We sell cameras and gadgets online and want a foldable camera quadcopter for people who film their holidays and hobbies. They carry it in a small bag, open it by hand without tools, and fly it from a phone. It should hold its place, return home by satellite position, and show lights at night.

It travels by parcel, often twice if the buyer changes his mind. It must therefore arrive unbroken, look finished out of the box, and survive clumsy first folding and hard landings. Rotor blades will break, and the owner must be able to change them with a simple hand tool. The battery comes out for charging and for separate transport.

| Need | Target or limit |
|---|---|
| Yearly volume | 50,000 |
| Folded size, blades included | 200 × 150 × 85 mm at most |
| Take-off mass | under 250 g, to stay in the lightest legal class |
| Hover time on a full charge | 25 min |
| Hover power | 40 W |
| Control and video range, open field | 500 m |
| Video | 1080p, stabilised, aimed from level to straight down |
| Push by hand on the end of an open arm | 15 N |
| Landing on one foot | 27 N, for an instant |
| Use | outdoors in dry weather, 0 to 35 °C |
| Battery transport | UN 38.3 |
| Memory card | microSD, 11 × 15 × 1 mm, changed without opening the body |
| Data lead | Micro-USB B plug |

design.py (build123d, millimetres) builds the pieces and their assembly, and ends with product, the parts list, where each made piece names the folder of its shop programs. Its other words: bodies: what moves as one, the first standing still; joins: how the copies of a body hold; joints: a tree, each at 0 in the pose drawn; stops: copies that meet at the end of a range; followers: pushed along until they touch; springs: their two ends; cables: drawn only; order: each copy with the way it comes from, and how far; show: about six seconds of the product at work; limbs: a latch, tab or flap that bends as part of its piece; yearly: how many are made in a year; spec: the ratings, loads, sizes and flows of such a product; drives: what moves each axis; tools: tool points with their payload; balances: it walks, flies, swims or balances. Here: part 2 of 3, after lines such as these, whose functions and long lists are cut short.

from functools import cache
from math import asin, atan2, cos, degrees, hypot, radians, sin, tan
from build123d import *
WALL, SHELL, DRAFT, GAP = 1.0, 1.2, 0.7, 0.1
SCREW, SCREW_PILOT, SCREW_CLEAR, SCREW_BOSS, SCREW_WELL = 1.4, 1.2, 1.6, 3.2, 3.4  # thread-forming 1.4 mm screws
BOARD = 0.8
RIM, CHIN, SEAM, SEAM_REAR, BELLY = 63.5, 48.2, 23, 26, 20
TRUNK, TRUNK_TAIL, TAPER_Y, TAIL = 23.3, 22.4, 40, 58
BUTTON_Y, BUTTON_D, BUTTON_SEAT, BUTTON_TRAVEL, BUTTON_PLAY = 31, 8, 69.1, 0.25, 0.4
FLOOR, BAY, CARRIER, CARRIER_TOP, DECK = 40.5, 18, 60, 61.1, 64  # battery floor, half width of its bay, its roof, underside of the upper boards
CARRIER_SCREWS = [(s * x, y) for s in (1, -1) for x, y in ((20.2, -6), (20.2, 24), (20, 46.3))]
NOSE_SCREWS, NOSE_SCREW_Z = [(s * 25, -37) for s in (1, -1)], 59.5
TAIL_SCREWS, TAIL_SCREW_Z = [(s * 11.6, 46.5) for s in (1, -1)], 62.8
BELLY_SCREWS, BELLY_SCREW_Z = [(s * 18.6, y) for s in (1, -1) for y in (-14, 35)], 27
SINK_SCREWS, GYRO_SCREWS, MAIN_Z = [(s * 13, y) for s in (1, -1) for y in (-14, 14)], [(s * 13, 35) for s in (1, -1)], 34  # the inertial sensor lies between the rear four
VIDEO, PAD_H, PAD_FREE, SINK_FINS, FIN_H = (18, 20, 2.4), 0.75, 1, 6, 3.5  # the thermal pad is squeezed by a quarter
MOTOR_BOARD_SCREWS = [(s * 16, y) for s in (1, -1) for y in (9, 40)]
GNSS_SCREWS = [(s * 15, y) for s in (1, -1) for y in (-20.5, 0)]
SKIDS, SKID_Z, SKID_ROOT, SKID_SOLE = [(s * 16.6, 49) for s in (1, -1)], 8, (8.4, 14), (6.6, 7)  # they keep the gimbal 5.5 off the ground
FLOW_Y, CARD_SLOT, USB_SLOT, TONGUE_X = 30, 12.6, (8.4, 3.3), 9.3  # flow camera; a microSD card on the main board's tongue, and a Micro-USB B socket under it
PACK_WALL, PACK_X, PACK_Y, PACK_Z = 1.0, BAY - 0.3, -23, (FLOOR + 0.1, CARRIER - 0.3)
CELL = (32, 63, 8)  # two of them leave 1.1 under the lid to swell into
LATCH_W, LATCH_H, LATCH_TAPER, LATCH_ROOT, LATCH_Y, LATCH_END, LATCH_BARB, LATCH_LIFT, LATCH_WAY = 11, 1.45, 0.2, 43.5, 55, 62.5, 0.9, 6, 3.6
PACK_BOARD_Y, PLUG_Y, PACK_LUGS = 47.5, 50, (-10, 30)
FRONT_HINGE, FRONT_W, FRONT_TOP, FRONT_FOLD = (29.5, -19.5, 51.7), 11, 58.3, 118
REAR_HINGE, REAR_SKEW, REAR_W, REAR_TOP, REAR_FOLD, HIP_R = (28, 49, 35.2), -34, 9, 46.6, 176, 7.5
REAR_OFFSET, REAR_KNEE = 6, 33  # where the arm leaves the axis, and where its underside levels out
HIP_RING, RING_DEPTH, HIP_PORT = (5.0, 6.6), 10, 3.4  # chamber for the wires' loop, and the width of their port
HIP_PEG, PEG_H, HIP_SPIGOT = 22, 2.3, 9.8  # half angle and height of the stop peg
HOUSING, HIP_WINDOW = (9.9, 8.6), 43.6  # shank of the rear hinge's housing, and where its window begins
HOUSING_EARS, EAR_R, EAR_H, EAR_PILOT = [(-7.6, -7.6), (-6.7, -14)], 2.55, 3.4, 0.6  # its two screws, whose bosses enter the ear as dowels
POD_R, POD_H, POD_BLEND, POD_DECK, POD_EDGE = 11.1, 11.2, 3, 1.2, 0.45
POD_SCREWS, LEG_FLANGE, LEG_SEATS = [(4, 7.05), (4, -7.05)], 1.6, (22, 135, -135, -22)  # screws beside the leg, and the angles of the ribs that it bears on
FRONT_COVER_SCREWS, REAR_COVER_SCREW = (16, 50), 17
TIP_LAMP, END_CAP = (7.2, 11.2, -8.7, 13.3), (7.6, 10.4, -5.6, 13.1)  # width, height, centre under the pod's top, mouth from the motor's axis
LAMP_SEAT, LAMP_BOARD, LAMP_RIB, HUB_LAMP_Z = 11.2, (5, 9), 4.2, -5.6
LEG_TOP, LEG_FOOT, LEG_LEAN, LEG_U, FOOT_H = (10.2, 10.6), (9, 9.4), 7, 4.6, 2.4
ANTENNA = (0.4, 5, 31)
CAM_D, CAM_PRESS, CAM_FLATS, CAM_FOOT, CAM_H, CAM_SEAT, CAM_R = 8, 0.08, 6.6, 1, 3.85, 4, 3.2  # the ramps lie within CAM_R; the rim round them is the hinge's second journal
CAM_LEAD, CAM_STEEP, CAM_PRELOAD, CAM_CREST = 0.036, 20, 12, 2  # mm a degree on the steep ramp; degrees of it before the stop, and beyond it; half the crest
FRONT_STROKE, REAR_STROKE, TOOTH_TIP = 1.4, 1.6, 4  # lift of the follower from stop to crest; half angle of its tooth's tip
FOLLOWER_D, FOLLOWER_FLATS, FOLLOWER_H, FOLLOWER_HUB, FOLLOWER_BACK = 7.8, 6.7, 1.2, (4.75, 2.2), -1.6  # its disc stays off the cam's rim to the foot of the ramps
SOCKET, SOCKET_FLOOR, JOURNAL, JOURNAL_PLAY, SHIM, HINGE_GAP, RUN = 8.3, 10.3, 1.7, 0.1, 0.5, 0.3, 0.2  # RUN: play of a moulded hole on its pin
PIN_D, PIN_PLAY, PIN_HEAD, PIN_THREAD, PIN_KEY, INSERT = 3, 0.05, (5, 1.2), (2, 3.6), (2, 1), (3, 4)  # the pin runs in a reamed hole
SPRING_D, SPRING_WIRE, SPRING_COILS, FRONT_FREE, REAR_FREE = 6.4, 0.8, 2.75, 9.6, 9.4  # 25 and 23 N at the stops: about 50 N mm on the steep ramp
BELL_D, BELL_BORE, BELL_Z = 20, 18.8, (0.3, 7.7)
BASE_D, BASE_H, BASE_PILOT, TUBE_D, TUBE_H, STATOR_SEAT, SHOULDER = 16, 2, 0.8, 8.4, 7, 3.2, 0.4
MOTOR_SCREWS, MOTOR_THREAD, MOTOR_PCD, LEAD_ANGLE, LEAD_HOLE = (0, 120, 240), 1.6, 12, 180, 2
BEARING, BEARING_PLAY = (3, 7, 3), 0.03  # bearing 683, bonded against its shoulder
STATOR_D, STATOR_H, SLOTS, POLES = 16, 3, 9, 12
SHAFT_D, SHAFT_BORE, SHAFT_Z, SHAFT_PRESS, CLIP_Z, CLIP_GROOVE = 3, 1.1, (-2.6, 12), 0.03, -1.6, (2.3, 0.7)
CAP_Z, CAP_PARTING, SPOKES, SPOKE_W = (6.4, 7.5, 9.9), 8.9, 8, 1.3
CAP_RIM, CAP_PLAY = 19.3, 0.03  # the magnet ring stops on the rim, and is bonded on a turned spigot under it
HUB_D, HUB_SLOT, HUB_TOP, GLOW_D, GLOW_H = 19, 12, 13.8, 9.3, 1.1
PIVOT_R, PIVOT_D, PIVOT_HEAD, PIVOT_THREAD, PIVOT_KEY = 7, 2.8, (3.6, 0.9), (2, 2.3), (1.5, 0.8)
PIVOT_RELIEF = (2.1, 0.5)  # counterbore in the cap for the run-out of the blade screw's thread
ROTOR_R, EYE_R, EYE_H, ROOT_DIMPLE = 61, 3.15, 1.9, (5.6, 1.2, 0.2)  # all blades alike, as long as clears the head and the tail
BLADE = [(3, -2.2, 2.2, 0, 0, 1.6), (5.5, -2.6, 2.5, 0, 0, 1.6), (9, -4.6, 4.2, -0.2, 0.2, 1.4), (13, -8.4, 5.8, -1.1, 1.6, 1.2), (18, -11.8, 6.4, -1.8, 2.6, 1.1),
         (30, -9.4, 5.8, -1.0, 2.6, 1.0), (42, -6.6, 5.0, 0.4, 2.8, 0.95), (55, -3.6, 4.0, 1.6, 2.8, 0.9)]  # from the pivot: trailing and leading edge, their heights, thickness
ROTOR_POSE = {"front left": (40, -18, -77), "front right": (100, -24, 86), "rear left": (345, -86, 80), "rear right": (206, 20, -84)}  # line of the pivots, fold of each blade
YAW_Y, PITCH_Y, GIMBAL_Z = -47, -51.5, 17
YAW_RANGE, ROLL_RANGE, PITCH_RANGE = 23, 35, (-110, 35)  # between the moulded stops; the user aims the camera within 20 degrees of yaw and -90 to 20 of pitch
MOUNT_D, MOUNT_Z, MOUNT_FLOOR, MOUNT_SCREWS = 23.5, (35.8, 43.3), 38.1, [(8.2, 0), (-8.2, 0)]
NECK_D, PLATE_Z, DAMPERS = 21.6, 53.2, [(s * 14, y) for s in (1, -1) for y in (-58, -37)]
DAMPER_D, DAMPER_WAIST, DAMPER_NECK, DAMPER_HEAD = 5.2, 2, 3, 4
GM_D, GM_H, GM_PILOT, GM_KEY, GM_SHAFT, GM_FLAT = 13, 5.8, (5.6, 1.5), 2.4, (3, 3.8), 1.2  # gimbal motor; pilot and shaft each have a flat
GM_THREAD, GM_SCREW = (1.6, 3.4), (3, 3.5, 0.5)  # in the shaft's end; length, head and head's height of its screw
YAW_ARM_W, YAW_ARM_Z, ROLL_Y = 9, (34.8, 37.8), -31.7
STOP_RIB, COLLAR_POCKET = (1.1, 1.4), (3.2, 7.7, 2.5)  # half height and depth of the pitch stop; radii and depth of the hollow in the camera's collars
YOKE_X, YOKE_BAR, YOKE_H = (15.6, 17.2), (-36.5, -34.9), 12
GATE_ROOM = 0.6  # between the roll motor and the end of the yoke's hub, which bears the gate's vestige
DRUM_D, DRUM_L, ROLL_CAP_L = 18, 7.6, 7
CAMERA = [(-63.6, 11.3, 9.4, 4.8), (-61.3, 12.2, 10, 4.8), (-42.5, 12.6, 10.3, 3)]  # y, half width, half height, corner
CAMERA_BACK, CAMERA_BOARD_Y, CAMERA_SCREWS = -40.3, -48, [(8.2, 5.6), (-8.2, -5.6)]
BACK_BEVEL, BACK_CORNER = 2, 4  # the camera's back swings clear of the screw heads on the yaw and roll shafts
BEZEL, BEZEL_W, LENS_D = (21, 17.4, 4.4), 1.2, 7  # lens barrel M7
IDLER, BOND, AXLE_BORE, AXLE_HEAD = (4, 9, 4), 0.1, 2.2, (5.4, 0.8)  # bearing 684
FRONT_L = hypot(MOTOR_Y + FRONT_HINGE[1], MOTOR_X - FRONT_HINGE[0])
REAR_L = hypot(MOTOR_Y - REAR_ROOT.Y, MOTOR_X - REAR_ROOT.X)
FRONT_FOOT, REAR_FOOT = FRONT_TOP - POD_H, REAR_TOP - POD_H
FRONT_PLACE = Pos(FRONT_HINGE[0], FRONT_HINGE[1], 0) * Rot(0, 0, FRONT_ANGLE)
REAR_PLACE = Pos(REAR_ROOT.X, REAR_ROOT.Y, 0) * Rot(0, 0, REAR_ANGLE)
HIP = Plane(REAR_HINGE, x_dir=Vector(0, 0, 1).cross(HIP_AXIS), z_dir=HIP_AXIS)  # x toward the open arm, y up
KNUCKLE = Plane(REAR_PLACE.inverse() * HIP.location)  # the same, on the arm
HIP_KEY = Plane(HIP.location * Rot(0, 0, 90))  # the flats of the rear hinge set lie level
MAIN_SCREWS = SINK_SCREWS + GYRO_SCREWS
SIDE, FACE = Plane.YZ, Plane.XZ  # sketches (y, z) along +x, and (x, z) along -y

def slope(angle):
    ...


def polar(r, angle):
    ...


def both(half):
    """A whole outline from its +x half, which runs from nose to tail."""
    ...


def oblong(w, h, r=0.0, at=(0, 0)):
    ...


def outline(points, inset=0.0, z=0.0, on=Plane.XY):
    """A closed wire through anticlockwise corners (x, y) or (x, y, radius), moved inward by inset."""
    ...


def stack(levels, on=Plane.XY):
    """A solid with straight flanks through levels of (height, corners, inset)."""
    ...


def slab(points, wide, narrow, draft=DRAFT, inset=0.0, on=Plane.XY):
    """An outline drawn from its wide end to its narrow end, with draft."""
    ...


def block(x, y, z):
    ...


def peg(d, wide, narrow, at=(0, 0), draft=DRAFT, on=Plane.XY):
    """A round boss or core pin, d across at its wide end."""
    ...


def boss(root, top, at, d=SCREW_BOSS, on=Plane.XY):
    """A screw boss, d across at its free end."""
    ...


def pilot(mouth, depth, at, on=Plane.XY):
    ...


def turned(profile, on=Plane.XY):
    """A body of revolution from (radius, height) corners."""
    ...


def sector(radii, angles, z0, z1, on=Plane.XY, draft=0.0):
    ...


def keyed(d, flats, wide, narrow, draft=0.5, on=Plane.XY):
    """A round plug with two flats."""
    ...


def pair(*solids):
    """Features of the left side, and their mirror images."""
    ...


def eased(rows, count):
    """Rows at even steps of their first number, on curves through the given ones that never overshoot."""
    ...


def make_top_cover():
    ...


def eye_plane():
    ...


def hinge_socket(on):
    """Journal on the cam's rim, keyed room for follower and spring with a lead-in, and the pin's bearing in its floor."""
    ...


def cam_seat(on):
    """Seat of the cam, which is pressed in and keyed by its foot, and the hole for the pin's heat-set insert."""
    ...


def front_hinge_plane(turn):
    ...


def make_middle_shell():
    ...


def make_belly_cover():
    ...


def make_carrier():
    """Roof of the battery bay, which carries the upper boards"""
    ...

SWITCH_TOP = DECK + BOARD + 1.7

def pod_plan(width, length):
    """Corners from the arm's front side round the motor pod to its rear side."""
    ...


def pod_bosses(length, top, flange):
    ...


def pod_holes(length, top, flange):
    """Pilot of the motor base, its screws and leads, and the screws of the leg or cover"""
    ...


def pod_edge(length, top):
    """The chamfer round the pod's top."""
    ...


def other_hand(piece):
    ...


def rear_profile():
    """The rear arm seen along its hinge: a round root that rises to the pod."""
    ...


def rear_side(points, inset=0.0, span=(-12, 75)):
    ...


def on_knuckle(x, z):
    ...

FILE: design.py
def rear_room(inset=WALL):
    plan = [(5.2, -REAR_W / 2), *pod_plan(REAR_W, REAR_L), (5.2, REAR_W / 2)]
    roof = [(-20, -30), (70, -30), *rear_profile()[4:8], (-20, HIP_R)]
    return (slab(plan, REAR_HINGE[2] - HIP_R - 0.5, 50, 0.55, inset - 0.07) & rear_side(roof, inset * POD_DECK / WALL)).solid()


def rear_underside(u, v=0.0):
    x = KNUCKLE.to_local_coords(Vector(u, v, 0)).X
    low = REAR_HINGE[2] - HIP_R
    return min(low + (REAR_FOOT - low) * (x - 1.5) / (REAR_KNEE - 1.5), REAR_FOOT)


REAR_COVER_SEAT = round(rear_underside(REAR_COVER_SCREW) + 0.3, 1)


def root_hollows():
    """The wire chamber, and a pocket on each side of the stop peg. The housing's port sweeps the chamber's mouth; the wires cross it in one free loop, which bows as the arm folds"""
    port, web, middle = degrees(HIP_PORT / sum(HIP_RING)) + 1, 10, REAR_FOLD / 2
    spans = ((180 - port, 180 + REAR_FOLD + port), (REAR_FOLD - 180 + port + web, middle - HIP_PEG - 1), (middle + HIP_PEG + 1, 180 - port - web))
    return [(sector(HIP_RING, span, 0, RING_DEPTH, KNUCKLE, 0.5) & block((-20, 30), (1.1 - REAR_W / 2, 20), (0, 60))).solid() for span in spans]


@cache
def make_rear_arm_left():
    """Along +x from where it leaves its skewed hinge."""
    r = REAR_W / 2
    with BuildPart() as p:
        plan = [(-14, -r), *pod_plan(REAR_W, REAR_L), (13, r, 12), (*on_knuckle(HIP_R, HINGE_GAP), 3), on_knuckle(-12, HINGE_GAP)]
        plan[0] = (plan[-1][0], -r)
        add(slab(plan, REAR_HINGE[2] - HIP_R - 0.5, 50, 0.55, -0.07))
        add(rear_side(rear_profile()), mode=Mode.INTERSECT)
        add(slab(oblong(30, 30), HINGE_GAP, -5, 0, on=KNUCKLE), mode=Mode.SUBTRACT)
        add([rear_room(), *root_hollows(), peg(HIP_SPIGOT + 2 * HINGE_GAP, -1, JOURNAL + HINGE_GAP, draft=0, on=KNUCKLE), pod_edge(REAR_L, REAR_TOP)], mode=Mode.SUBTRACT)
        # the stop peg stands opposite the wires, and runs in a groove of its own in the housing
        add(sector((HIP_RING[0] + 0.2, HIP_RING[1] - 0.15), (REAR_FOLD / 2 - HIP_PEG, REAR_FOLD / 2 + HIP_PEG), HINGE_GAP + 0.2, -PEG_H, KNUCKLE))
        add([*pod_bosses(REAR_L, REAR_TOP, WALL), boss(44.6, REAR_COVER_SEAT + WALL, (REAR_COVER_SCREW, 0))])
        add([*cam_seat(Plane(KNUCKLE.location * Rot(0, 0, 90 + REAR_FOLD / 2))), *pod_holes(REAR_L, REAR_TOP, WALL), pilot(REAR_COVER_SEAT + WALL, 5, (REAR_COVER_SCREW, 0)),
             slab(oblong(4, 3.1, 0, (REAR_L + POD_R, 0)), REAR_FOOT - 1, REAR_TOP - 4)], mode=Mode.SUBTRACT)
    return p.part


@cache
def make_rear_arm_right():
    return other_hand(make_rear_arm_left())


@cache
def make_front_wire_cover():
    """Closes the front arm from below"""
    start, end = 5.8 + WALL + GAP, FRONT_L - POD_R + WALL - GAP
    with BuildPart() as p:
        add(slab(oblong(end - start, FRONT_W - 2 * WALL - 2 * GAP, 0.6, ((start + end) / 2, 0)), FRONT_FOOT, FRONT_FOOT + WALL, 1))
        add([peg(SCREW_CLEAR, 40, 50, (u, 0), 0) for u in FRONT_COVER_SCREWS], mode=Mode.SUBTRACT)
    return p.part


@cache
def make_rear_wire_cover_left():
    """Closes the rear arm and its pod from below, and carries the hub's lamp"""
    under = rear_profile()[1:4]
    with BuildPart() as p:
        add(slab([(5.2, -REAR_W / 2, 1.6), *pod_plan(REAR_W, REAR_L), (5.2, REAR_W / 2, 1.6)], 26, 40, 0, WALL + 0.15))
        add(rear_side([*under, *((x, z + WALL) for x, z in reversed(under))]), mode=Mode.INTERSECT)
        add([peg(4.4, REAR_COVER_SEAT - 0.7, REAR_COVER_SEAT + WALL, (REAR_COVER_SCREW, 0), 0), slab(oblong(1.6, LAMP_RIB, 0.3, (REAR_L, 0)), REAR_FOOT + 0.5, REAR_TOP + HUB_LAMP_Z, 1)])
        add([peg(SCREW_WELL, 20, REAR_COVER_SEAT, (REAR_COVER_SCREW, 0), 0), peg(SCREW_WELL + 0.2, REAR_COVER_SEAT + WALL, 40, (REAR_COVER_SCREW, 0), 0),
             *(peg(SCREW_CLEAR, 20, 40, at, 0) for at in [(REAR_COVER_SCREW, 0), *((REAR_L + u, v) for u, v in POD_SCREWS)])], mode=Mode.SUBTRACT)
    return p.part


@cache
def make_rear_wire_cover_right():
    return other_hand(make_rear_wire_cover_left())


def leg_section(z, inset=0.0):
    """The leg leans inward and narrows toward its foot."""
    f = (FRONT_FOOT - z) / (FRONT_FOOT - FOOT_H)
    return z, oblong(*(a + (b - a) * f for a, b in zip(LEG_TOP, LEG_FOOT)), 2.2, (LEG_U - (FRONT_FOOT - z) * slope(LEG_LEAN), 0)), inset


@cache
def make_leg():
    """About the motor's axis; its flange closes the pod and carries the hub's lamp."""
    rib = lambda z: oblong(1.3, LAMP_RIB, 0.3, (-0.2 + (z - FRONT_FOOT) * slope(LEG_LEAN), 0))
    with BuildPart() as p:
        add([stack([leg_section(FOOT_H), leg_section(FRONT_FOOT)]), peg(2 * (POD_R - WALL - GAP), FRONT_FOOT, FRONT_FOOT + LEG_FLANGE, draft=LEG_LEAN)])
        add([stack([leg_section(FOOT_H + WALL, 0.95), leg_section(FRONT_FOOT + 2, 0.9)]), stack([leg_section(FOOT_H - 1, 2.4), leg_section(FOOT_H + 2, 2.4)]),
             *(Pos(*at, FRONT_FOOT + LEG_FLANGE / 2) * Rot(0, LEG_LEAN, 0) * peg(SCREW_CLEAR + 0.2, -1.5, 1.5, draft=0) for at in POD_SCREWS)], mode=Mode.SUBTRACT)
        add(stack([(FRONT_FOOT + 0.5, rib(FRONT_FOOT + 0.5), 0), (FRONT_TOP + HUB_LAMP_Z, rib(FRONT_TOP + HUB_LAMP_Z), 0.08)]))
    return p.part


@cache
def make_foot():
    sole, floor = leg_section(FOOT_H)[1], FOOT_H + WALL
    with BuildPart() as p:
        add(stack([(0, sole, 1.5), (FOOT_H - 0.9, sole, 0.1), (FOOT_H, sole, 0)]))
        # hollow plug, with a barb that springs out over the leg's floor
        add([stack([leg_section(FOOT_H - 0.5, 2.4), leg_section(floor + 0.1, 2.4)]), stack([leg_section(floor, 2.05), leg_section(floor + 0.3, 2.05), leg_section(floor + 1.4, 2.55)])])
        add(stack([leg_section(FOOT_H - 0.6, 3.5), leg_section(FOOT_H + 3, 3.4)]), mode=Mode.SUBTRACT)
    return p.part


@cache
def make_tip_lens():
    """Diffusing cup over the tip lamp; its rim is at z = 0."""
    w, h, _, mouth = TIP_LAMP
    oval, top = oblong(w, h, w / 2), mouth - LAMP_SEAT + 1.2
    with BuildPart() as p:
        add(stack([(0, oval, 0.02), (top - 0.8, oval, 0.06), (top - 0.25, oval, 0.4), (top, oval, 1.0)]))
        add(slab(oval, -0.1, top - 1.1, 1, WALL), mode=Mode.SUBTRACT)
    return p.part


@cache
def make_end_cap():
    """An oval that hugs the rear pod, with a key in the notch of its wall; z = 0 is the pod's outside."""
    w, h, z, mouth = END_CAP
    oval, top = oblong(w, h, w / 2), mouth - POD_R
    with BuildPart() as p:
        add(stack([(-1.2, oval, 0), (top - 0.6, oval, 0.08), (top, oval, 0.7)]))
        add(peg(2 * POD_R, -10, 10, (0, -POD_R), 0, FACE), mode=Mode.SUBTRACT)
        add(slab(oblong(2.8, 6.4, 0.3, (0, -POD_H - z + 3.9)), 0.2, -0.9, 1))
    return p.part


# ================================================================ hinge set
def ramps(low, high, wide, narrow):
    """A lobe about +x between two heights, whose helical flanks close in from one half angle to the other."""
    def fan(f):
        a = wide + (narrow - wide) * f
        return outline([*(polar(6, a * k / 2) for k in range(-2, 3)), polar(1, a), (0.3, 0), polar(1, -a)], z=low + (high - low) * f)
    return Solid.make_loft([fan(k / 5) for k in range(6)])


def face_cam(fold, stroke, lobes):
    """Its crest lies along x. From there a gentle ramp and then a steep one lead to each stop, and on beyond it."""
    rest, knee = fold / 2 - TOOTH_TIP, CAM_H - stroke + CAM_STEEP * CAM_LEAD
    floor, r = CAM_H - stroke - CAM_PRELOAD * CAM_LEAD, CAM_D / 2
    lobe = ramps(floor, knee, rest + CAM_PRELOAD, rest - CAM_STEEP) + ramps(knee, CAM_H, rest - CAM_STEEP, CAM_CREST)
    with BuildPart() as p:
        add([keyed(CAM_D - 0.3, CAM_FLATS, CAM_FOOT, 0), turned([(0, CAM_FOOT), (r, CAM_FOOT), (r, CAM_H - 0.2), (r - 0.2, CAM_H), (CAM_R, CAM_H), (CAM_R, floor), (0, floor)])])
        add([lobe.rotate(Axis.Z, 180 * k) & peg(2 * CAM_R + 0.4, 0, CAM_H + 1, draft=0) for k in range(lobes)])
        add(peg(PIN_D + 0.05, -1, 5, draft=0), mode=Mode.SUBTRACT)
    return p.part


def cam_follower(stroke, teeth):
    """Its back is at z = 0, with a hub that holds the spring; the flanks of its teeth lie flat on the cam's steep ramps."""
    tip = CAM_SEAT - CAM_H + stroke - FOLLOWER_BACK
    tooth = ramps(FOLLOWER_H, tip, TOOTH_TIP + (tip - FOLLOWER_H) / CAM_LEAD, TOOTH_TIP) & peg(2 * CAM_R - RUN, 0, 5, draft=0)
    with BuildPart() as p:
        add([keyed(FOLLOWER_D, FOLLOWER_FLATS, 0, FOLLOWER_H), peg(FOLLOWER_HUB[0], 0, -FOLLOWER_HUB[1], draft=0.5), *(tooth.rotate(Axis.Z, 180 * k) for k in range(teeth))])
        add(peg(PIN_D + 0.05, -5, 5, draft=0), mode=Mode.SUBTRACT)
    return p.part


@cache
def make_hinge_cam():
    return face_cam(FRONT_FOLD, FRONT_STROKE, 2)


@cache
def make_hinge_follower():
    return cam_follower(FRONT_STROKE, 2)


@cache
def make_rear_hinge_cam():
    """One lobe, since the fold and both preloads take more than half a turn."""
    return face_cam(REAR_FOLD, REAR_STROKE, 1)


@cache
def make_rear_hinge_follower():
    return cam_follower(REAR_STROKE, 1)


def outside_hip(margin=0.0):
    """All that lies outside the trunk's tapered wall and ahead of the tail, as the rear hinge sees it."""
    wall = lambda y: (TRUNK - 0.15 - margin + (TRUNK_TAIL - TRUNK) * (y - TAPER_Y) / (TAIL - TAPER_Y), y)
    return HIP.location.inverse() * slab([wall(20), (90, 20), (90, TAIL + margin), wall(TAIL + margin)], 0, 70, 0)


@cache
def make_hinge_housing():
    """The rear arm's seat, along z of its hinge: socket, stop groove, wire port, and a shank with an ear that is dowelled and screwed to the shell. Turned over, it serves the other side."""
    (w, h), ((u0, v0), (u1, v1)), sweep = HOUSING, HOUSING_EARS, REAR_FOLD / 2 + HIP_PEG + 0.2
    with BuildPart() as p:
        add([peg(2 * HIP_R + 0.3, -12, 0) & outside_hip(), peg(HIP_SPIGOT, -0.5, JOURNAL)])
        add(slab(oblong(w, h, 1), 0, -SOCKET_FLOOR, 0.5) & (HIP.location.inverse() * block((0, 90), (-30, TAIL), (0, 70))))
        ear = [(u1 - EAR_R, v1 - EAR_R, EAR_R - 0.4), (u1 + EAR_R, v1 - EAR_R, EAR_R - 0.4), (u1 + EAR_R, v0 + EAR_R), (u0 - EAR_R, v0 + EAR_R, EAR_R - 0.4)]
        add(slab(ear, -EAR_H / 2, EAR_H / 2, 0, on=FACE))
        add([*hinge_socket(Plane.XY.rotated((0, 0, 90))), sector(HIP_RING, (-sweep, sweep), 1, -PEG_H - 0.3), slab(oblong(HIP_RING[1] - HIP_RING[0], HIP_PORT, 0.75, (-sum(HIP_RING) / 2, 0)), 2, -4.6, 0.5),
             *(peg(SCREW_CLEAR, -2, 2, at, 0, FACE) for at in HOUSING_EARS),
             *(peg(SCREW_BOSS + 0.08, s * 2, s * (EAR_H / 2 - EAR_PILOT), at, 0, FACE) for at in HOUSING_EARS for s in (1, -1))], mode=Mode.SUBTRACT)
    return p.part


def spring():
    with BuildPart() as p:
        with BuildSketch():
            Circle(SPRING_D / 2)
            Circle(SPRING_D / 2 - SPRING_WIRE, mode=Mode.SUBTRACT)
        extrude(amount=SOCKET + FOLLOWER_BACK)
    return p.part


def make_front_hinge_spring():
    return spring()


def make_rear_hinge_spring():
    return spring()


def shoulder_screw(head, shoulder, thread, key, depth):
    """Head above z = 0, shoulder and thread below; a hexagon socket of that key."""
    (hd, hh), (sd, sl), (td, tl) = head, shoulder, thread
    with BuildPart() as p:
        add(turned([(0, -sl - tl), (td / 2 - 0.25, -sl - tl), (td / 2, -sl - tl + 0.25), (td / 2, -sl), (sd / 2, -sl), (sd / 2, 0), (hd / 2, 0), (hd / 2, hh, 0.25), (0, hh)]))
        with BuildSketch(Plane.XY.offset(hh)):
            RegularPolygon(key / 2 + 0.02, 6, major_radius=False)
        extrude(amount=-depth, mode=Mode.SUBTRACT)
    return p.part


PIN_L = SHIM + SOCKET_FLOOR + CAM_SEAT


@cache
def make_hinge_pin():
    return shoulder_screw(PIN_HEAD, (PIN_D - PIN_PLAY, PIN_L), PIN_THREAD, *PIN_KEY)


# ================================================================ motor and rotor
@cache
def make_motor_base():
    """Flange, pilot and bearing tube in one"""
    seat, tube, low, w = (BEARING[1] + BEARING_PLAY) / 2, TUBE_D / 2, -BASE_PILOT, BEARING[2]
    with BuildPart() as p:
        add(turned([(seat + 0.15, low), (tube - 0.2, low), (tube, low + 0.2), (tube, 0), (BASE_D / 2, 0), (BASE_D / 2, BASE_H), (tube + SHOULDER, BASE_H), (tube + SHOULDER, STATOR_SEAT), (tube, STATOR_SEAT),
                    (tube, TUBE_H - 0.2), (tube - 0.2, TUBE_H), (seat + 0.15, TUBE_H), (seat, TUBE_H - 0.15), (seat, TUBE_H - w), (seat - SHOULDER, TUBE_H - w), (seat - SHOULDER, low + w), (seat, low + w), (seat, low + 0.15)]))
        with Locations(*((*polar(MOTOR_PCD / 2, a), BASE_H) for a in MOTOR_SCREWS)):
            Hole(MOTOR_THREAD / 2)
        with Locations((*polar(MOTOR_PCD / 2, LEAD_ANGLE), BASE_H)):
            Hole(LEAD_HOLE / 2)
    return p.part


@cache
def make_stator():
    """Bought: nine wound teeth on a laminated ring"""
    z0, z1 = STATOR_SEAT, STATOR_SEAT + STATOR_H
    with BuildPart() as p:
        add(turned([(TUBE_D / 2 + 0.02, z0), (5.2, z0), (5.2, z1), (TUBE_D / 2 + 0.02, z1)]))
        for k in range(SLOTS):
            angle = k * 360 / SLOTS
            coil = slab(oblong(3, STATOR_H + 1.7, 1.1, (0, (z0 + z1) / 2)), 5.1, 7.35, 0, on=SIDE).rotate(Axis.Z, angle)
            add([coil, sector((7.3, STATOR_D / 2), (angle - 16, angle + 16), z0, z1)])
    return p.part


@cache
def make_magnet_ring():
    """Bought: the steel flux ring, lined with twelve magnets."""
    z0, z1 = BELL_Z
    with BuildPart() as p:
        add(turned([(BELL_BORE / 2, z0), (BELL_D / 2, z0), (BELL_D / 2, z1 - 0.6), (BELL_D / 2 - 0.4, z1), (BELL_BORE / 2, z1)]))
        add([sector((STATOR_D / 2 + 0.25, BELL_BORE / 2 + 0.1), (k * 360 / POLES - 12, k * 360 / POLES + 12), STATOR_SEAT - 0.5, CAP_Z[0] - 0.05) for k in range(POLES)])
    return p.part


@cache
def make_bell_cap():
    """Spoked cap of the motor's bell; the two spokes that carry the blade screws are twice as wide."""
    (low, under, top), mid, r = CAP_Z, CAP_PARTING, (BELL_BORE - CAP_PLAY) / 2
    waisted = lambda plan: stack([(under, plan, 0.05), (mid, plan, 0), (top, plan, 0.1)])
    with BuildPart() as p:
        rim = [(r - 1, low), (r - 0.2, low), (r, low + 0.2), (r, BELL_Z[1]), (CAP_RIM / 2 - 0.03, BELL_Z[1]), (CAP_RIM / 2, mid), (r - 1.12, mid)]
        add([turned(rim), turned([(0, TUBE_H), (2.05, TUBE_H), (2.1, under), (3.1, under), (3.15, mid), (3.05, top), (0, top)])])
        add([waisted(oblong(r - 2.7, SPOKE_W * (1 if k % (SPOKES // 2) else 2), 0.3, ((r + 2.3) / 2, 0))).rotate(Axis.Z, k * 360 / SPOKES) for k in range(SPOKES)])
        add([waisted(oblong(4.6, 4.6, 2.3, (s * PIVOT_R, 0))) for s in (1, -1)])
        with Locations((0, 0, top)):
            Hole((SHAFT_D - SHAFT_PRESS) / 2)
        with Locations((PIVOT_R, 0, top), (-PIVOT_R, 0, top)):
            CounterBoreHole(PIVOT_THREAD[0] / 2, PIVOT_RELIEF[0] / 2, PIVOT_RELIEF[1])
    return p.part


@cache
def make_motor_shaft():
    """Hollow for the light fibre, with the groove of a DIN 6799 2.3 clip"""
    (z0, z1), r, bore, root, low = SHAFT_Z, SHAFT_D / 2, SHAFT_BORE / 2, CLIP_GROOVE[0] / 2, CLIP_Z - 0.05
    with BuildPart() as p:
        add(turned([(bore, z0), (r - 0.2, z0), (r, z0 + 0.2), (r, low), (root, low), (root, low + CLIP_GROOVE[1]), (r, low + CLIP_GROOVE[1]), (r, z1 - 0.2), (r - 0.2, z1), (bore, z1)]))
    return p.part


@cache
def make_hub():
    """A lid over both blade roots; the flanks of its bar stop the blades at 90 degrees each way. It ties the heads of the two screws, which the blades pull apart."""
    flank, top = PIVOT_R - EYE_R - 0.04, CAP_Z[2]
    with BuildPart() as p:
        add(turned([(0, top), (HUB_D / 2, top), (HUB_D / 2 - 0.05, HUB_TOP, 0.35), (0, HUB_TOP)]))
        add(pair(slab([(12, -12), (12, 12), (0.5, 12), (flank, 4.4), (flank, -4.4), (0.5, -12)], top - 1, HUB_SLOT, 0)), mode=Mode.SUBTRACT)
        add([peg(GLOW_D + 0.2, HUB_TOP + 1, HUB_TOP - GLOW_H), peg(SHAFT_D + 0.1, 9, HUB_TOP, draft=0), *(slab(oblong(3.2, 4.4, 1.2, (0, y)), top - 1, HUB_SLOT - 0.5) for y in (5, -5)),
             *pair(peg(PIVOT_D + 0.05, 9, 15, (PIVOT_R, 0), 0), peg(PIVOT_HEAD[0] + 0.15, HUB_TOP + 1, HUB_TOP - PIVOT_HEAD[1], (PIVOT_R, 0)))], mode=Mode.SUBTRACT)
    return p.part


@cache
def make_diffuser():
    with BuildPart() as p:
        add(turned([(0, 0), (GLOW_D / 2, 0), (GLOW_D / 2 - 0.02, GLOW_H - 0.1), (GLOW_D / 2 - 0.5, GLOW_H + 0.1), (0, GLOW_H + 0.1)]))
    return p.part


def blade_line(row, t, side=0):
    """A point t of the way from trailing to leading edge: on the camber line, or on the upper or lower face."""
    x, y0, y1, z0, z1, thick = row
    bow = 4 * t * (1 - t)
    camber = 0.04 * max(y1 - y0 - 9, 0) * bow
    return Vector(x, y0 + (y1 - y0) * t, z0 + (z1 - z0) * t + camber + side * (0.33 + (thick / 2 - 0.33) * (1 - (2 * t - 1) ** 4)))


def blade_curve(row, side):
    return Edge.make_spline([blade_line(row, k / 6, side) for k in range(7)], parameters=list(range(7)))


@cache
def make_blade_ccw():
    """Along +x from its pivot, leading edge toward +y."""
    tip, heel = ROTOR_R - PIVOT_R, EYE_R - 0.2
    sections = [Wire([blade_curve(row, 1), Edge.make_line(blade_line(row, 1, 1), blade_line(row, 1, -1)), blade_curve(row, -1), Edge.make_line(blade_line(row, 0, -1), blade_line(row, 0, 1))])
                for row in eased(BLADE, 19)]
    with BuildPart() as p:
        add(Solid.make_loft(sections))
        add(slab([(0, -20), (tip - 3, -20), (tip, -2.5, 3), (tip - 2, 3.4, 5), (tip - 8, 9), (0, 9)], -5, 6, 0), mode=Mode.INTERSECT)
        add(slab([(-heel, -heel, heel), (1.5, -heel), (4.2, -EYE_R), (7.5, -1.7, 0.8), (7.5, 1.7, 0.8), (4.2, EYE_R), (1.5, heel), (-heel, heel, heel)], -EYE_H / 2, EYE_H / 2, 0))
        x, d, depth = ROOT_DIMPLE
        add([peg(PIVOT_D + RUN, -2, 2, draft=0), peg(d + 0.4, EYE_H / 2 + 0.2, EYE_H / 2 - depth, (x, 0), 35)], mode=Mode.SUBTRACT)
    return p.part


@cache
def make_blade_cw():
    return other_hand(make_blade_ccw())


PIVOT_L = HUB_TOP - PIVOT_HEAD[1] - CAP_Z[2]


@cache
def make_blade_screw():
    """Driven home on its shoulder, so that the blade stays free."""
    return shoulder_screw(PIVOT_HEAD, (PIVOT_D, PIVOT_L), PIVOT_THREAD, *PIVOT_KEY)


# ================================================================ gimbal
def flatted(d, flat, z0, z1, on=Plane.XY):
    """A round hole with a flat toward the plane's x."""
    return (peg(d + BOND, z0, z1, draft=0, on=on) & slab(oblong(d + 1, 2 * d, 0, (flat + BOND / 2 - (d + 1) / 2, 0)), z0, z1, 0, on=on)).solid()


def pilot_hole(on):
    """A gimbal motor's pilot is bonded into it; the flat clocks its Hall sensors and its lead."""
    return flatted(GM_PILOT[0], GM_KEY, 0.5, -GM_PILOT[1] - 0.5, on)

def shaft_socket(on):
    """A gimbal motor's shaft bottoms in it, and its flat carries the torque."""
    return flatted(GM_SHAFT[0], GM_FLAT, -GM_PILOT[1], -GM_SHAFT[1], on)


def screw_hole(on):
    return peg(GM_THREAD[0] + RUN, -GM_PILOT[1], -GM_SHAFT[1] - 2, draft=0, on=on)


def spigot(on):
    """A ring that takes a motor cap, with a gap toward the plane's x for the leads."""
    return sector((GM_D / 2 + 0.4, DRUM_D / 2 - WALL - 0.08), (12, 348), -0.2, 1.3, on)


YAW_SEAT = Plane((0, YAW_Y, MOUNT_FLOOR + GM_PILOT[1]), x_dir=(0, 1, 0), z_dir=(0, 0, 1))
ROLL_SEAT = Plane((0, ROLL_Y, GIMBAL_Z), x_dir=(0, 0, 1), z_dir=(0, 1, 0))
PITCH_SEAT = Plane((YOKE_X[1], PITCH_Y, GIMBAL_Z), x_dir=(0, 1, 0), z_dir=(1, 0, 0))
IDLER_SEAT = Plane((-YOKE_X[1], PITCH_Y, GIMBAL_Z), x_dir=(0, 1, 0), z_dir=(-1, 0, 0))
IDLER_Z = -0.6  # the bearing's shoulder, from the yoke's outer face
LENS = Plane((0, 0, GIMBAL_Z), x_dir=(1, 0, 0), z_dir=(0, -1, 0))  # heights on it are -y


@cache
def make_gimbal_plate():
    """Stands on the dampers; its neck drops through the chin to the mount"""
    (x, y0), (_, y1) = DAMPERS[:2]
    with BuildPart() as p:
        add([slab(oblong(2 * x + 6.4, y1 - y0 + 6.4, 3.2, (0, (y0 + y1) / 2)), PLATE_Z, PLATE_Z + WALL, 1), peg(NECK_D, PLATE_Z + 0.5, MOUNT_Z[1], (0, YAW_Y))])
        add([peg(NECK_D - 2 * WALL, PLATE_Z + 2, MOUNT_Z[1] + WALL, (0, YAW_Y)), *(peg(DAMPER_NECK, 50, 56, at, 0) for at in DAMPERS),
             *(peg(SCREW_CLEAR, 40, 46, (u, YAW_Y + v), 0) for u, v in MOUNT_SCREWS), peg(GM_D + 0.4, 40, 46, (0, YAW_Y), 0), sector((5, 9.5), (45, 135), 40, 46, Plane((0, YAW_Y, 0)))], mode=Mode.SUBTRACT)
    return p.part


@cache
def make_damper():
    """A silicone spool with a head at each end, from the chin's underside up; on four such waists the gimbal swings at 60 Hz, a third of the rotors' speed"""
    neck, cap, rim, waist, h = DAMPER_NECK / 2, DAMPER_HEAD / 2, DAMPER_D / 2, DAMPER_WAIST / 2, PLATE_Z + WALL - CHIN
    with BuildPart() as p:
        add(turned([(0, -1.5), (1, -1.5), (cap, -0.4), (cap, 0), (neck, 0), (neck, SHELL), (rim, SHELL), (rim, SHELL + 0.6), (waist, SHELL + 0.8, 0.5),
                    (waist, h - WALL - 0.8, 0.5), (rim, h - WALL - 0.6), (rim, h - WALL), (neck, h - WALL), (neck, h), (cap, h), (cap, h + 0.4), (1, h + 1.5), (0, h + 1.5)]))
    return p.part


def yaw_arm_plan():
    return [(YAW_ARM_W / 2, ROLL_Y), (-YAW_ARM_W / 2, ROLL_Y), (-3.2, YAW_Y - 3.2, 3), (3.2, YAW_Y - 3.2, 3)]


@cache
def make_gimbal_mount():
    """The round cup under the chin, which holds the yaw motor. The yaw arm leaves by a notch in its skirt, whose flanks are the yaw stops"""
    (z0, z1), r, seat = MOUNT_Z, MOUNT_D / 2, MOUNT_FLOOR + GM_PILOT[1]
    swept = [(Pos(0, -YAW_Y) * slab(yaw_arm_plan(), z0 - 1, MOUNT_FLOOR, 0, -0.03)).rotate(Axis.Z, a) for a in (-YAW_RANGE, 0, YAW_RANGE)]
    with BuildPart() as p:
        add(turned([(0, MOUNT_FLOOR), (r - WALL - 0.25, MOUNT_FLOOR), (r - WALL - 0.2, z0), (r - 0.1, z0, 0.7), (r, z1), (r - WALL, z1), (r - WALL - 0.06, seat), (0, seat)]))
        add([(boss(seat - 0.5, z1, at, 3.1) + slab(oblong(2.2, 1.6, 0, (at[0] * 1.22, 0)), seat - 0.5, z1)).solid() for at in MOUNT_SCREWS])
        add([*(pilot(z1, -4.2, at) for at in MOUNT_SCREWS), pilot_hole(Plane((0, 0, seat), x_dir=YAW_SEAT.x_dir, z_dir=YAW_SEAT.z_dir)), *swept,
             sector((6.9, 9.7), (45, 135), z0, seat + 1)], mode=Mode.SUBTRACT)  # the looms swing clear of this slot's ends
    return p.part


def yaw_taper():
    z0, z1 = YAW_ARM_Z
    return slab([(ROLL_Y, z0 - 0.1), (ROLL_Y, z1), (YAW_Y - 4, z1 - 0.25), (YAW_Y - 4, z0 + 0.15)], -9, 9, 0, on=SIDE)


YAW_HUB = YAW_ARM_Z[0] + 0.1  # the face under the yaw shaft's screw


@cache
def make_yaw_arm():
    """From the yaw shaft back and down to the roll motor."""
    (z0, z1), w, front = YAW_ARM_Z, YAW_ARM_W / 2, ROLL_Y - GM_PILOT[1]
    stop = GIMBAL_Z + (YOKE_H / 2 + w * sin(radians(ROLL_RANGE))) / cos(radians(ROLL_RANGE))
    with BuildPart() as p:
        add(slab(yaw_arm_plan(), z1, z0 - 1, 0))
        add(yaw_taper(), mode=Mode.INTERSECT)
        add([slab([(-w, GIMBAL_Z), (w, GIMBAL_Z), (w, z1), (-w, z1)], -ROLL_Y, -front, 0, on=FACE), peg(DRUM_D, 0, -GM_PILOT[1], draft=0, on=ROLL_SEAT), spigot(ROLL_SEAT)])
        # two flanges make the strap a channel; their steps are the roll stops
        flange = lambda low: [(w - 1.15, low), (w, low), (w, z0 + 0.6), (w - 1.15, z0 + 0.6)]
        add(pair(slab(flange(GIMBAL_Z + 5.5), -front, -YOKE_BAR[1] - 0.4, 0, on=FACE), slab(flange(stop), -front, -YOKE_BAR[0], 0.5, on=FACE)))
        add([shaft_socket(YAW_SEAT), screw_hole(YAW_SEAT), pilot_hole(ROLL_SEAT), slab(oblong(4.4, 2.2, 1, (0, YAW_Y + 8.3)), z0 - 1, z1 + 1, 0),
             peg(1.8, 29, 35, (0, GIMBAL_Z + 13), 0, FACE)], mode=Mode.SUBTRACT)  # ways for the looms
    return p.part


def yoke_gap():
    return slab(both([(YOKE_X[0] + 0.1, PITCH_Y - 12), (YOKE_X[0] - 0.2, YOKE_BAR[0], 0.8)]), 0, 30, 0)


@cache
def make_yoke():
    """A fork on the roll shaft, with the pitch motor on its left cheek and the idler bearing in its right."""
    (x0, x1), y1, h = YOKE_X, YOKE_BAR[1], YOKE_H / 2
    with BuildPart() as p:
        add(pair(peg(DRUM_D, 0, x0 - x1 - 0.5, draft=0, on=PITCH_SEAT), slab(oblong(y1 - PITCH_Y, YOKE_H, 0, ((y1 + PITCH_Y) / 2, GIMBAL_Z)), x0 - 0.5, x1, 0, on=SIDE)))
        add([block((-x0, x0), YOKE_BAR, (GIMBAL_Z - h, GIMBAL_Z + h)), peg(5.6, y1 - ROLL_Y - 0.1, -GM_PILOT[1] - GATE_ROOM, draft=2, on=ROLL_SEAT)])
        add(yoke_gap(), mode=Mode.SUBTRACT)
        add([spigot(PITCH_SEAT), spigot(IDLER_SEAT), peg(IDLER[1] + 2.4, -0.2, IDLER_Z + IDLER[2], on=IDLER_SEAT)])
        add(slab(oblong(2 * STOP_RIB[1] - 0.4, 2 * STOP_RIB[0] + 0.2, 0, (0.2 - x0, GIMBAL_Z)), -YOKE_BAR[0] - 0.5, -PITCH_Y - COLLAR_POCKET[1] + 1, on=FACE))  # pitch stop
        add([shaft_socket(ROLL_SEAT), screw_hole(ROLL_SEAT), pilot_hole(PITCH_SEAT), peg(IDLER[1] + BOND, 5, IDLER_Z, draft=0, on=IDLER_SEAT),
             peg(IDLER[1] - 1.4, 0, -3, draft=0, on=IDLER_SEAT)], mode=Mode.SUBTRACT)
    return p.part


def drum(length):
    """A notch toward x lets the leads out."""
    r = DRUM_D / 2
    with BuildPart() as p:
        add(turned([(r - WALL, 0), (r - 0.2, 0), (r, 0.25), (r - 0.09, length, 0.7), (0, length), (0, length - WALL), (r - WALL - 0.09, length - WALL)]))
        add(slab(oblong(4, 2.6, 0, (r, 0)), -1, 1.6, 3), mode=Mode.SUBTRACT)
    return p.part


@cache
def make_motor_cap():
    """The cylinders on each side of the camera."""
    return drum(DRUM_L)


def make_roll_cap():
    """Shorter, so that the gimbal can sway on its dampers clear of the belly"""
    return drum(ROLL_CAP_L)


def camera_body(inset=0.0):
    levels = [(-y, oblong(2 * w, 2 * h, r), inset) for y, w, h, r in CAMERA]
    if inset:
        levels = [(levels[0][0] - inset * 1.1, levels[0][1], inset * 0.7), levels[1], (levels[2][0] - 0.01, *levels[2][1:])]
    return stack(levels, LENS)


@cache
def make_camera_housing():
    face, collar = -CAMERA[0][0], YOKE_X[0] - YOKE_X[1] - 0.4
    with BuildPart() as p:
        add(camera_body())
        add(pair(turned([(0, -8), (9, -8), (9, -4.2), (8.8, collar - 0.3), (8.5, collar), (0, collar)], PITCH_SEAT)))
        add(camera_body(WALL), mode=Mode.SUBTRACT)
        # the collars are hollow; the right one's rim is cut back over the pitch range, and its ends meet the yoke's rib
        inner, outer, depth = COLLAR_POCKET
        beside = degrees(asin((STOP_RIB[0] + 0.06) / outer))
        add([*pair(turned([(inner + 0.06, collar - depth), (outer - 0.06, collar - depth), (outer, collar + 0.1), (inner, collar + 0.1)], PITCH_SEAT)),
             sector((outer - 1, 10), (-PITCH_RANGE[1] - beside, -PITCH_RANGE[0] + beside), collar + 0.1, collar - STOP_RIB[1], IDLER_SEAT)], mode=Mode.SUBTRACT)
        # lens hood, and the bosses of the camera module
        add([peg(15.2, face - 0.5, face - 3.3, draft=25, on=LENS), *(boss(face - 1, -CAMERA_BOARD_Y, at, on=LENS) for at in CAMERA_SCREWS)])
        add([turned([(0, face - 5), (LENS_D / 2 + 0.1, face - 5), (LENS_D / 2 + 0.1, face - 2.2), (5.8, face - 1.1), (6.1, face - 0.4), (6.6, face - 0.4), (6.7, face + 0.1), (0, face + 0.1)], LENS),
             *(pilot(-CAMERA_BOARD_Y, 4.8, at, LENS) for at in CAMERA_SCREWS), shaft_socket(PITCH_SEAT), peg(IDLER[0] + BOND, 0, -7, draft=0, on=IDLER_SEAT)], mode=Mode.SUBTRACT)
    return p.part


@cache
def make_camera_back():
    """Its two posts clamp the camera module"""
    y, w, h, r = CAMERA[-1]
    plan, rounded, seat = oblong(2 * w, 2 * h, r), oblong(2 * w, 2 * h, BACK_CORNER), -CAMERA_BOARD_Y - BOARD
    with BuildPart() as p:
        add(stack([(-y, plan, 0), (-y - 0.6, rounded, 0.05), (-CAMERA_BACK, rounded, BACK_BEVEL)], LENS))
        add(stack([(-y + 0.01, plan, WALL + 0.2), (-CAMERA_BACK + WALL + 0.2, rounded, 2.2)], LENS), mode=Mode.SUBTRACT)
        add([boss(-CAMERA_BACK + 0.5, seat, at, SCREW_WELL + 1.8, LENS) for at in CAMERA_SCREWS])
        add([*(peg(SCREW_WELL, -CAMERA_BACK - 1, seat - WALL, at, on=LENS) for at in CAMERA_SCREWS), *(peg(SCREW_CLEAR, seat - 2, seat + 1, at, 0, LENS) for at in CAMERA_SCREWS)], mode=Mode.SUBTRACT)
    return p.part


@cache
def make_bezel():
    with BuildPart() as p:
        add(stack([(0, oblong(*BEZEL), 0), (0.8, oblong(*BEZEL), 0.03), (1, oblong(*BEZEL), 0.25)]))
        add(slab(oblong(*BEZEL), 2, -1, 1, BEZEL_W - 0.03), mode=Mode.SUBTRACT)
    return p.part


AXLE_L = IDLER_Z + IDLER[2] + YOKE_X[1] - 11.6


@cache
def make_camera_axle():
    """Hollow for the camera's lead; its head bears on the idler's inner ring"""
    r, bore = IDLER[0] / 2, AXLE_BORE / 2
    with BuildPart() as p:
        add(turned([(bore, -AXLE_L), (r - 0.3, -AXLE_L), (r, 0.3 - AXLE_L), (r, 0), (AXLE_HEAD[0] / 2, 0), (AXLE_HEAD[0] / 2, AXLE_HEAD[1]), (bore, AXLE_HEAD[1])]))
    return p.part


# ================================================================ boards and heat sink
MOTOR_BOARD = both([(19, 6, 1.5), (19, 43.2, 1.5), (8.5, 43.2, 1), (8.5, PLUG_Y - 0.2, 1)])
GNSS_BOARD = oblong(35.5, 26, 1.5, (0, -10.25))
MAIN_BOARD = both([(16.2, -17, 1.5), (16.2, 38.4, 1.5), (TONGUE_X, 38.4, 1), (TONGUE_X, TAIL - 0.2, 1)])
PACK_BOARD = both([(LATCH_W / 2 + 2.4, 3, 0.6), (LATCH_W / 2 + 2.4, 0, 0.5), (16.4, 0, 0.5), (16.4, 15.6, 0.5)])
LAMP = oblong(*LAMP_BOARD, LAMP_BOARD[0] / 2)
PATCH_Y, LAMP_PADS, PHASE_PITCH, SOCKET_H, GNSS_SOCKET_H = -10.25, 2.9, 4, 1.5, 2.9
MOTOR_LANDS, LAMP_LANDS = [(17.3, 17.2), (17.3, 32)], [(10.8, 7.7), (11.3, 41.4)]  # front and rear, on the motor board's left side
TRUNK_SOCKETS, GNSS_SOCKETS = [(0, 24), (12.4, 21.5)], [(0, 9.4), (13.2, PATCH_Y)]  # the two ends of the flat cable, and of the satellite lead
GIMBAL_SOCKETS = {"camera": (0, -14.3), "yaw": (-13.2, -5.6), "roll": (13.2, -5.6), "pitch": (13.2, 5.4)}  # under the main board, as are all its sockets
ANTENNA_SOCKETS, CARD_SOCKET, USB_SOCKET = [(5.6, 20.6), (-12.6, 5.4)], (0, TAIL - 9.6), (0, TAIL - 2.9)
CELL_LANDS, PACK_LANDS = [(12.4, 3.6), (12.4, 12.4)], (4.2, 12.4)  # on the pack board's left side


def board(plan, holes=()):
    with BuildPart() as p:
        add(slab(plan, 0, BOARD, 0))
        if holes:
            with Locations(*holes):
                Hole(SCREW_CLEAR / 2)
    return p.part


def make_motor_board():
    return board(MOTOR_BOARD, MOTOR_BOARD_SCREWS)


def make_satellite_board():
    return board(GNSS_BOARD, GNSS_SCREWS)


def make_main_board():
    return board(MAIN_BOARD, MAIN_SCREWS)


def make_pack_board():
    return board(PACK_BOARD)


def make_lamp_board():
    return board(LAMP)


SINK_TOP = MAIN_Z - VIDEO[2] - PAD_H


@cache
def make_heat_sink():
    """Fins run with the air from the vents; four posts clamp the main board."""
    base, (x, y) = SINK_TOP - WALL, (abs(v) for v in SINK_SCREWS[0])
    with BuildPart() as p:
        add(slab(both([(x + 2.2, -y - 2.2, 2.2), (x + 2.2, -y + 2.2, 2), (10.2, -y + 3.4, 1), (10.2, y - 3.4, 1), (x + 2.2, y - 2.2, 2), (x + 2.2, y + 2.2, 2.2), (x - 2.2, y + 2.2, 1), (x - 4, y - 2, 1)])
                 + [(-x + 2.2, -y - 2.2, 1), (-x + 4, -y + 2, 1), (x - 4, -y + 2, 1), (x - 2.2, -y - 2.2, 1)], base, SINK_TOP, 2))
        add([slab(oblong(1.3, 2 * y - 6, 0.6, ((k - (SINK_FINS - 1) / 2) * 3.5, 0)), base + 0.1, base - FIN_H, 2) for k in range(SINK_FINS)])
        add([peg(4, SINK_TOP - 0.1, MAIN_Z, at, 2) for at in SINK_SCREWS])
        add([peg(SCREW_CLEAR, base - 0.1, MAIN_Z + 0.1, at, 0) for at in SINK_SCREWS], mode=Mode.SUBTRACT)
    return p.part


# ================================================================ bought parts
def plain(*solids, less=()):
    with BuildPart() as p:
        add(list(solids))
        if less:
            add(list(less), mode=Mode.SUBTRACT)
    return p.part


def ring(bore, outside, height):
    return plain(turned([(bore / 2, 0), (outside / 2, 0), (outside / 2, height), (bore / 2, height)]))


def pan_screw(d, length, head, high, tip):
    point = [(0.15, -length), (d / 2, -length + 0.8 * d)] if tip else [(d / 2 - 0.2, -length), (d / 2, -length + 0.2)]
    cross = [slab(oblong(*size), high + 0.1, high * 0.45, 0) for size in ((head * 0.55, 0.35), (0.35, head * 0.55))]
    return plain(turned([(0, -length), *point, (d / 2, 0), (head / 2, 0), (head / 2, high * 0.55), (head * 0.34, high), (0, high)]), less=cross)


def tapping_screw(length):
    return pan_screw(SCREW, length, 2.7, 1.16, True)


def make_clip():
    """DIN 6799 2.3"""
    return plain(peg(6, 0, 0.6, draft=0), less=[peg(2.3, -1, 1, draft=0), block((0, 4), (-0.97, 0.97), (-1, 1))])


def make_gimbal_stator():
    teeth = [sector((2.2, 4.9), (k * 40 - 16, k * 40 + 16), 1.7, 4.6) for k in range(9)]
    return plain(turned([(GM_SHAFT[0] / 2 + 0.02, -GM_PILOT[1]), (GM_PILOT[0] / 2, -GM_PILOT[1]), (GM_PILOT[0] / 2, 0), (GM_D / 2, 0), (GM_D / 2, 1), (2.4, 1), (2.4, 4.95), (GM_SHAFT[0] / 2 + 0.02, 4.95)]), *teeth,
                 less=[block((GM_KEY, 4), (-3, 3), (-3, 0))])


def make_gimbal_rotor():
    r, shaft = GM_D / 2 - 0.2, GM_SHAFT[0] / 2
    return plain(turned([(0, -GM_SHAFT[1]), (shaft - 0.2, -GM_SHAFT[1]), (shaft, 0.2 - GM_SHAFT[1]), (shaft, 5), (5.1, 5), (5.1, 1.3), (r, 1.3), (r, GM_H), (0, GM_H)]),
                 less=[block((GM_FLAT, 3), (-2, 2), (-6, -GM_PILOT[1] - 0.05)), peg(GM_THREAD[0], -6, GM_THREAD[1] - GM_SHAFT[1], draft=0)])


def make_shaft_screw():
    (length, head, high), r = GM_SCREW, GM_THREAD[0] / 2
    cross = [slab(oblong(*size), high + 0.1, 0.1, 0) for size in ((1.5, 0.35), (0.35, 1.5))]
    return plain(turned([(0, -length), (r - 0.2, -length), (r, 0.2 - length), (r, 0), (head / 2, 0), (head / 2, high, 0.25), (0, high)]), less=cross)


def make_camera_module():
    """Sensor board with inertial sensor and lens holder; heights are -y."""
    z = -CAMERA_BOARD_Y
    return plain(slab(oblong(20.4, 15.2, 2), z - BOARD, z, 0), slab(oblong(9, 9, 1), z, z + 7, 0),
                 less=[peg(LENS_D, z + 2, z + 8, draft=0), *(peg(SCREW_CLEAR, z - 2, z + 1, at, 0) for at in CAMERA_SCREWS)])


def make_lens():
    z, front = 3 - CAMERA_BOARD_Y, -CAMERA[0][0] - 1.7
    return plain(turned([(0, z), (LENS_D / 2, z), (LENS_D / 2, front), (LENS_D / 2 - 0.5, front), (2.4, front - 0.6), (2.05, front - 0.6), (2.05, front - 1.1), (0, front - 1.1)]))


BLADES_X = (-4.2, -1.4, 1.4, 4.2)


def make_battery_plug():
    return plain(block((-6, 6), (PLUG_Y - 5, PLUG_Y - 0.1), (CARRIER + 0.2, DECK)), *(block((x - 0.25, x + 0.25), (PLUG_Y - 1, PLUG_Y + 3.6), (CARRIER + 0.5, CARRIER + 2.5)) for x in BLADES_X))


def make_battery_socket():
    """Its four right-angle tails are soldered into the pack board."""
    z, y = PACK_Z[0] + WALL + PACK_LANDS[1], PLUG_Y + 1.5
    tail = [(PACK_BOARD_Y, z - 0.4), (y + 0.8, z - 0.4, 1.6), (y + 0.8, CARRIER - 2), (y, CARRIER - 2), (y, z + 0.4, 0.8), (PACK_BOARD_Y, z + 0.4)]
    tails = [slab(tail, x - abs(x) / 6 - 0.05, x + abs(x) / 6 + 0.05, 0, on=SIDE) for x in BLADES_X]
    return plain(block((-6, 6), (PLUG_Y + 0.2, PLUG_Y + 5.2), (CARRIER - 3, RIM - 0.4)), *tails, less=[block((x - 0.28, x + 0.28), (PLUG_Y, PLUG_Y + 3.7), (CARRIER + 0.4, CARRIER + 2.6)) for x in BLADES_X])


def make_switch_case():
    return plain(slab(oblong(4.2, 3.4), 0, 1.2, 0), less=[peg(2.04, 0.5, 2, draft=0)])


def make_switch_plunger():
    return plain(peg(2, 0.5 + BUTTON_TRAVEL, SWITCH_TOP - DECK - BOARD, draft=0))


def make_flow_camera():
    return plain(slab(oblong(8, 8, 0.5), 0, -5, 0), peg(6.4, -5, BELLY + 1.2 - MAIN_Z, draft=0), less=[peg(4, BELLY - MAIN_Z, BELLY + 2 - MAIN_Z, draft=30)])


# ================================================================ places
SIDES = (1, -1)
ROTORS = list(ROTOR_POSE)
FLIP = Rot(180, 0, 0)


def sided(plane, side):
    """A plane of the left side, or its image on the right."""
    flip = lambda v: Vector(side * v.X, v.Y, v.Z)
    return Plane(flip(plane.origin), x_dir=flip(plane.x_dir), z_dir=flip(plane.z_dir)).location


FRONT_ARMS, REAR_ARMS = ([sided(Plane(place), s) for s in SIDES] for place in (FRONT_PLACE, REAR_PLACE))
PODS = [*(a * Pos(FRONT_L, 0, FRONT_TOP) for a in FRONT_ARMS), *(a * Pos(REAR_L, 0, REAR_TOP) for a in REAR_ARMS)]
LEGS = [a * Pos(FRONT_L, 0, 0) for a in FRONT_ARMS]
HUBS = [Pos(pod.position) * Rot(0, 0, ROTOR_POSE[name][0]) for pod, name in zip(PODS, ROTORS)]
PIVOTS = [hub * Rot(0, 0, 180 * i) * Pos(PIVOT_R, 0, 0) for hub in HUBS for i in (0, 1)]
FOLDS = [fold for name in ROTORS for fold in ROTOR_POSE[name][1:]]
BLADES = [pivot * Pos(0, 0, (CAP_Z[2] + HUB_SLOT) / 2) * Rot(0, 0, fold) for pivot, fold in zip(PIVOTS, FOLDS)]
CCW, CW = (0, 1, 6, 7), (2, 3, 4, 5)  # diagonal rotors turn alike
SOCKETS = [sided(plane, s) for plane in (front_hinge_plane(0), HIP_KEY) for s in SIDES]
HIPS = [sided(HIP, s) for s in SIDES]
CAMS = [sided(plane, s) * Pos(0, 0, CAM_SEAT) * FLIP for plane in (front_hinge_plane(FRONT_FOLD / 2), Plane(HIP_KEY.location * Rot(0, 0, REAR_FOLD / 2))) for s in SIDES]
TIPS = [pod * Pos(u, 0, z) * SIDE.location for pod, (u, z) in zip(PODS, 2 * [(LAMP_SEAT, TIP_LAMP[2])] + 2 * [(POD_R, END_CAP[2])])]
HUB_LAMPS = [pod * Pos(u, 0, HUB_LAMP_Z) for pod, u in zip(PODS, (0.35, 0.35, 0, 0))]
EYES = [sided(eye_plane(), s) for s in SIDES]
GIMBAL_SEATS = [seat.location for seat in (YAW_SEAT, ROLL_SEAT, PITCH_SEAT)]
CAMERA_FACE = LENS.location * Pos(0, 0, -CAMERA[0][0])
IDLER_PLACE = IDLER_SEAT.location * Pos(0, 0, IDLER_Z)
CELL_Y, CELL_Z = PACK_Y + 2.2 + CELL[1] / 2, PACK_Z[0] + WALL


def antenna_plane():
    """The inside of the leg's outer wall."""
    (a, b) = (Vector(corners[0][0] - inset, 0, z) for z, corners, inset in (leg_section(FOOT_H + WALL, 0.95), leg_section(FRONT_FOOT + 2, 0.9)))
    return Plane(a + (b - a).normalized() * 10, x_dir=(0, 1, 0), z_dir=b - a).location


def pod_screws(pod):
    return [pod * Pos(*at, -POD_H) * FLIP for at in POD_SCREWS]


SHORT_SCREWS = {  # TAPPING 1.4x4, by what they hold
    "carrier": [Pos(*at, CARRIER_TOP) for at in CARRIER_SCREWS],
    "boards": [Pos(*at, DECK + BOARD) for at in MOTOR_BOARD_SCREWS + GNSS_SCREWS],
    "mount": [Pos(u, YAW_Y + v, MOUNT_Z[1] + WALL) for u, v in MOUNT_SCREWS],
    "main board": [Pos(*at, MAIN_Z) * FLIP for at in GYRO_SCREWS],
    "belly": [Pos(*at, BELLY_SCREW_Z) * FLIP for at in BELLY_SCREWS],
    **{f"{name} pod": pod_screws(pod) for name, pod in zip(ROTORS[2:], PODS[2:])},
    **{f"{name} cover": [arm * Pos(u, 0, FRONT_FOOT) * FLIP for u in FRONT_COVER_SCREWS] for name, arm in zip(ROTORS, FRONT_ARMS)},
    **{f"{name} cover": [arm * Pos(REAR_COVER_SCREW, 0, REAR_COVER_SEAT) * FLIP] for name, arm in zip(ROTORS[2:], REAR_ARMS)},
}
LONG_SCREWS = {  # TAPPING 1.4x5
    "top": [*(Pos(*at, NOSE_SCREW_Z) * FLIP for at in NOSE_SCREWS), *(Pos(*at, TAIL_SCREW_Z) * FLIP for at in TAIL_SCREWS)],
    "camera": [LENS.location * Pos(*at, -CAMERA_BOARD_Y - BOARD - WALL) * FLIP for at in CAMERA_SCREWS],
    **{f"{name} pod": pod_screws(pod) for name, pod in zip(ROTORS[:2], PODS)},
}

if __name__ == "__main__":
    short, long, sink_screw, motor_screw = tapping_screw(4), tapping_screw(5), tapping_screw(8), pan_screw(MOTOR_THREAD, 3, 3.2, 1.3, False)
    hip_screw, shaft_screw = tapping_screw(6), make_shaft_screw()
    inner, outer = ring(BEARING[0], 4.3, BEARING[2]), ring(4.35, BEARING[1], BEARING[2])
    insert = plain(turned([(PIN_THREAD[0] / 2, -INSERT[1]), (INSERT[0] / 2, -INSERT[1]), (INSERT[0] / 2, 0), (PIN_THREAD[0] / 2, 0)]))
    hinge_shim, shaft_shim, clip = ring(3.2, 7, SHIM), ring(3.05, 4.2, 0.2), make_clip()
    fibre, sleeve = plain(peg(1, SHAFT_Z[0], HUB_TOP - GLOW_H, draft=0)), ring(1.5, LEAD_HOLE - 0.05, POD_DECK + BASE_H + 0.1)
    lamp_board, gimbal_stator, gimbal_rotor = make_lamp_board(), make_gimbal_stator(), make_gimbal_rotor()
    front_spring, rear_spring = make_front_hinge_spring(), make_rear_hinge_spring()
    antenna = plain(block((-ANTENNA[1] / 2, ANTENNA[1] / 2), (0, ANTENNA[0]), (0, ANTENNA[2])))
    cell, pad = plain(slab(oblong(CELL[0], CELL[2], 1.5, (0, CELL[2] / 2)), -CELL[1] / 2, CELL[1] / 2, 0, on=FACE)), plain(peg(6, 0, -1.5, draft=0))
    BEARINGS = [pod * Pos(0, 0, z) for pod in PODS for z in (-BASE_PILOT, TUBE_H - BEARING[2])]
    assembly = Compound(children=[
        Location() * make_middle_shell(),  # Middle shell-1
        Location() * make_top_cover(),  # Top cover-1
        Location() * make_belly_cover(),  # Belly cover-1
        Location() * make_carrier(),  # Carrier-1
        *[Pos(*at, SKID_Z) * pad for at in SKIDS],  # Belly pad
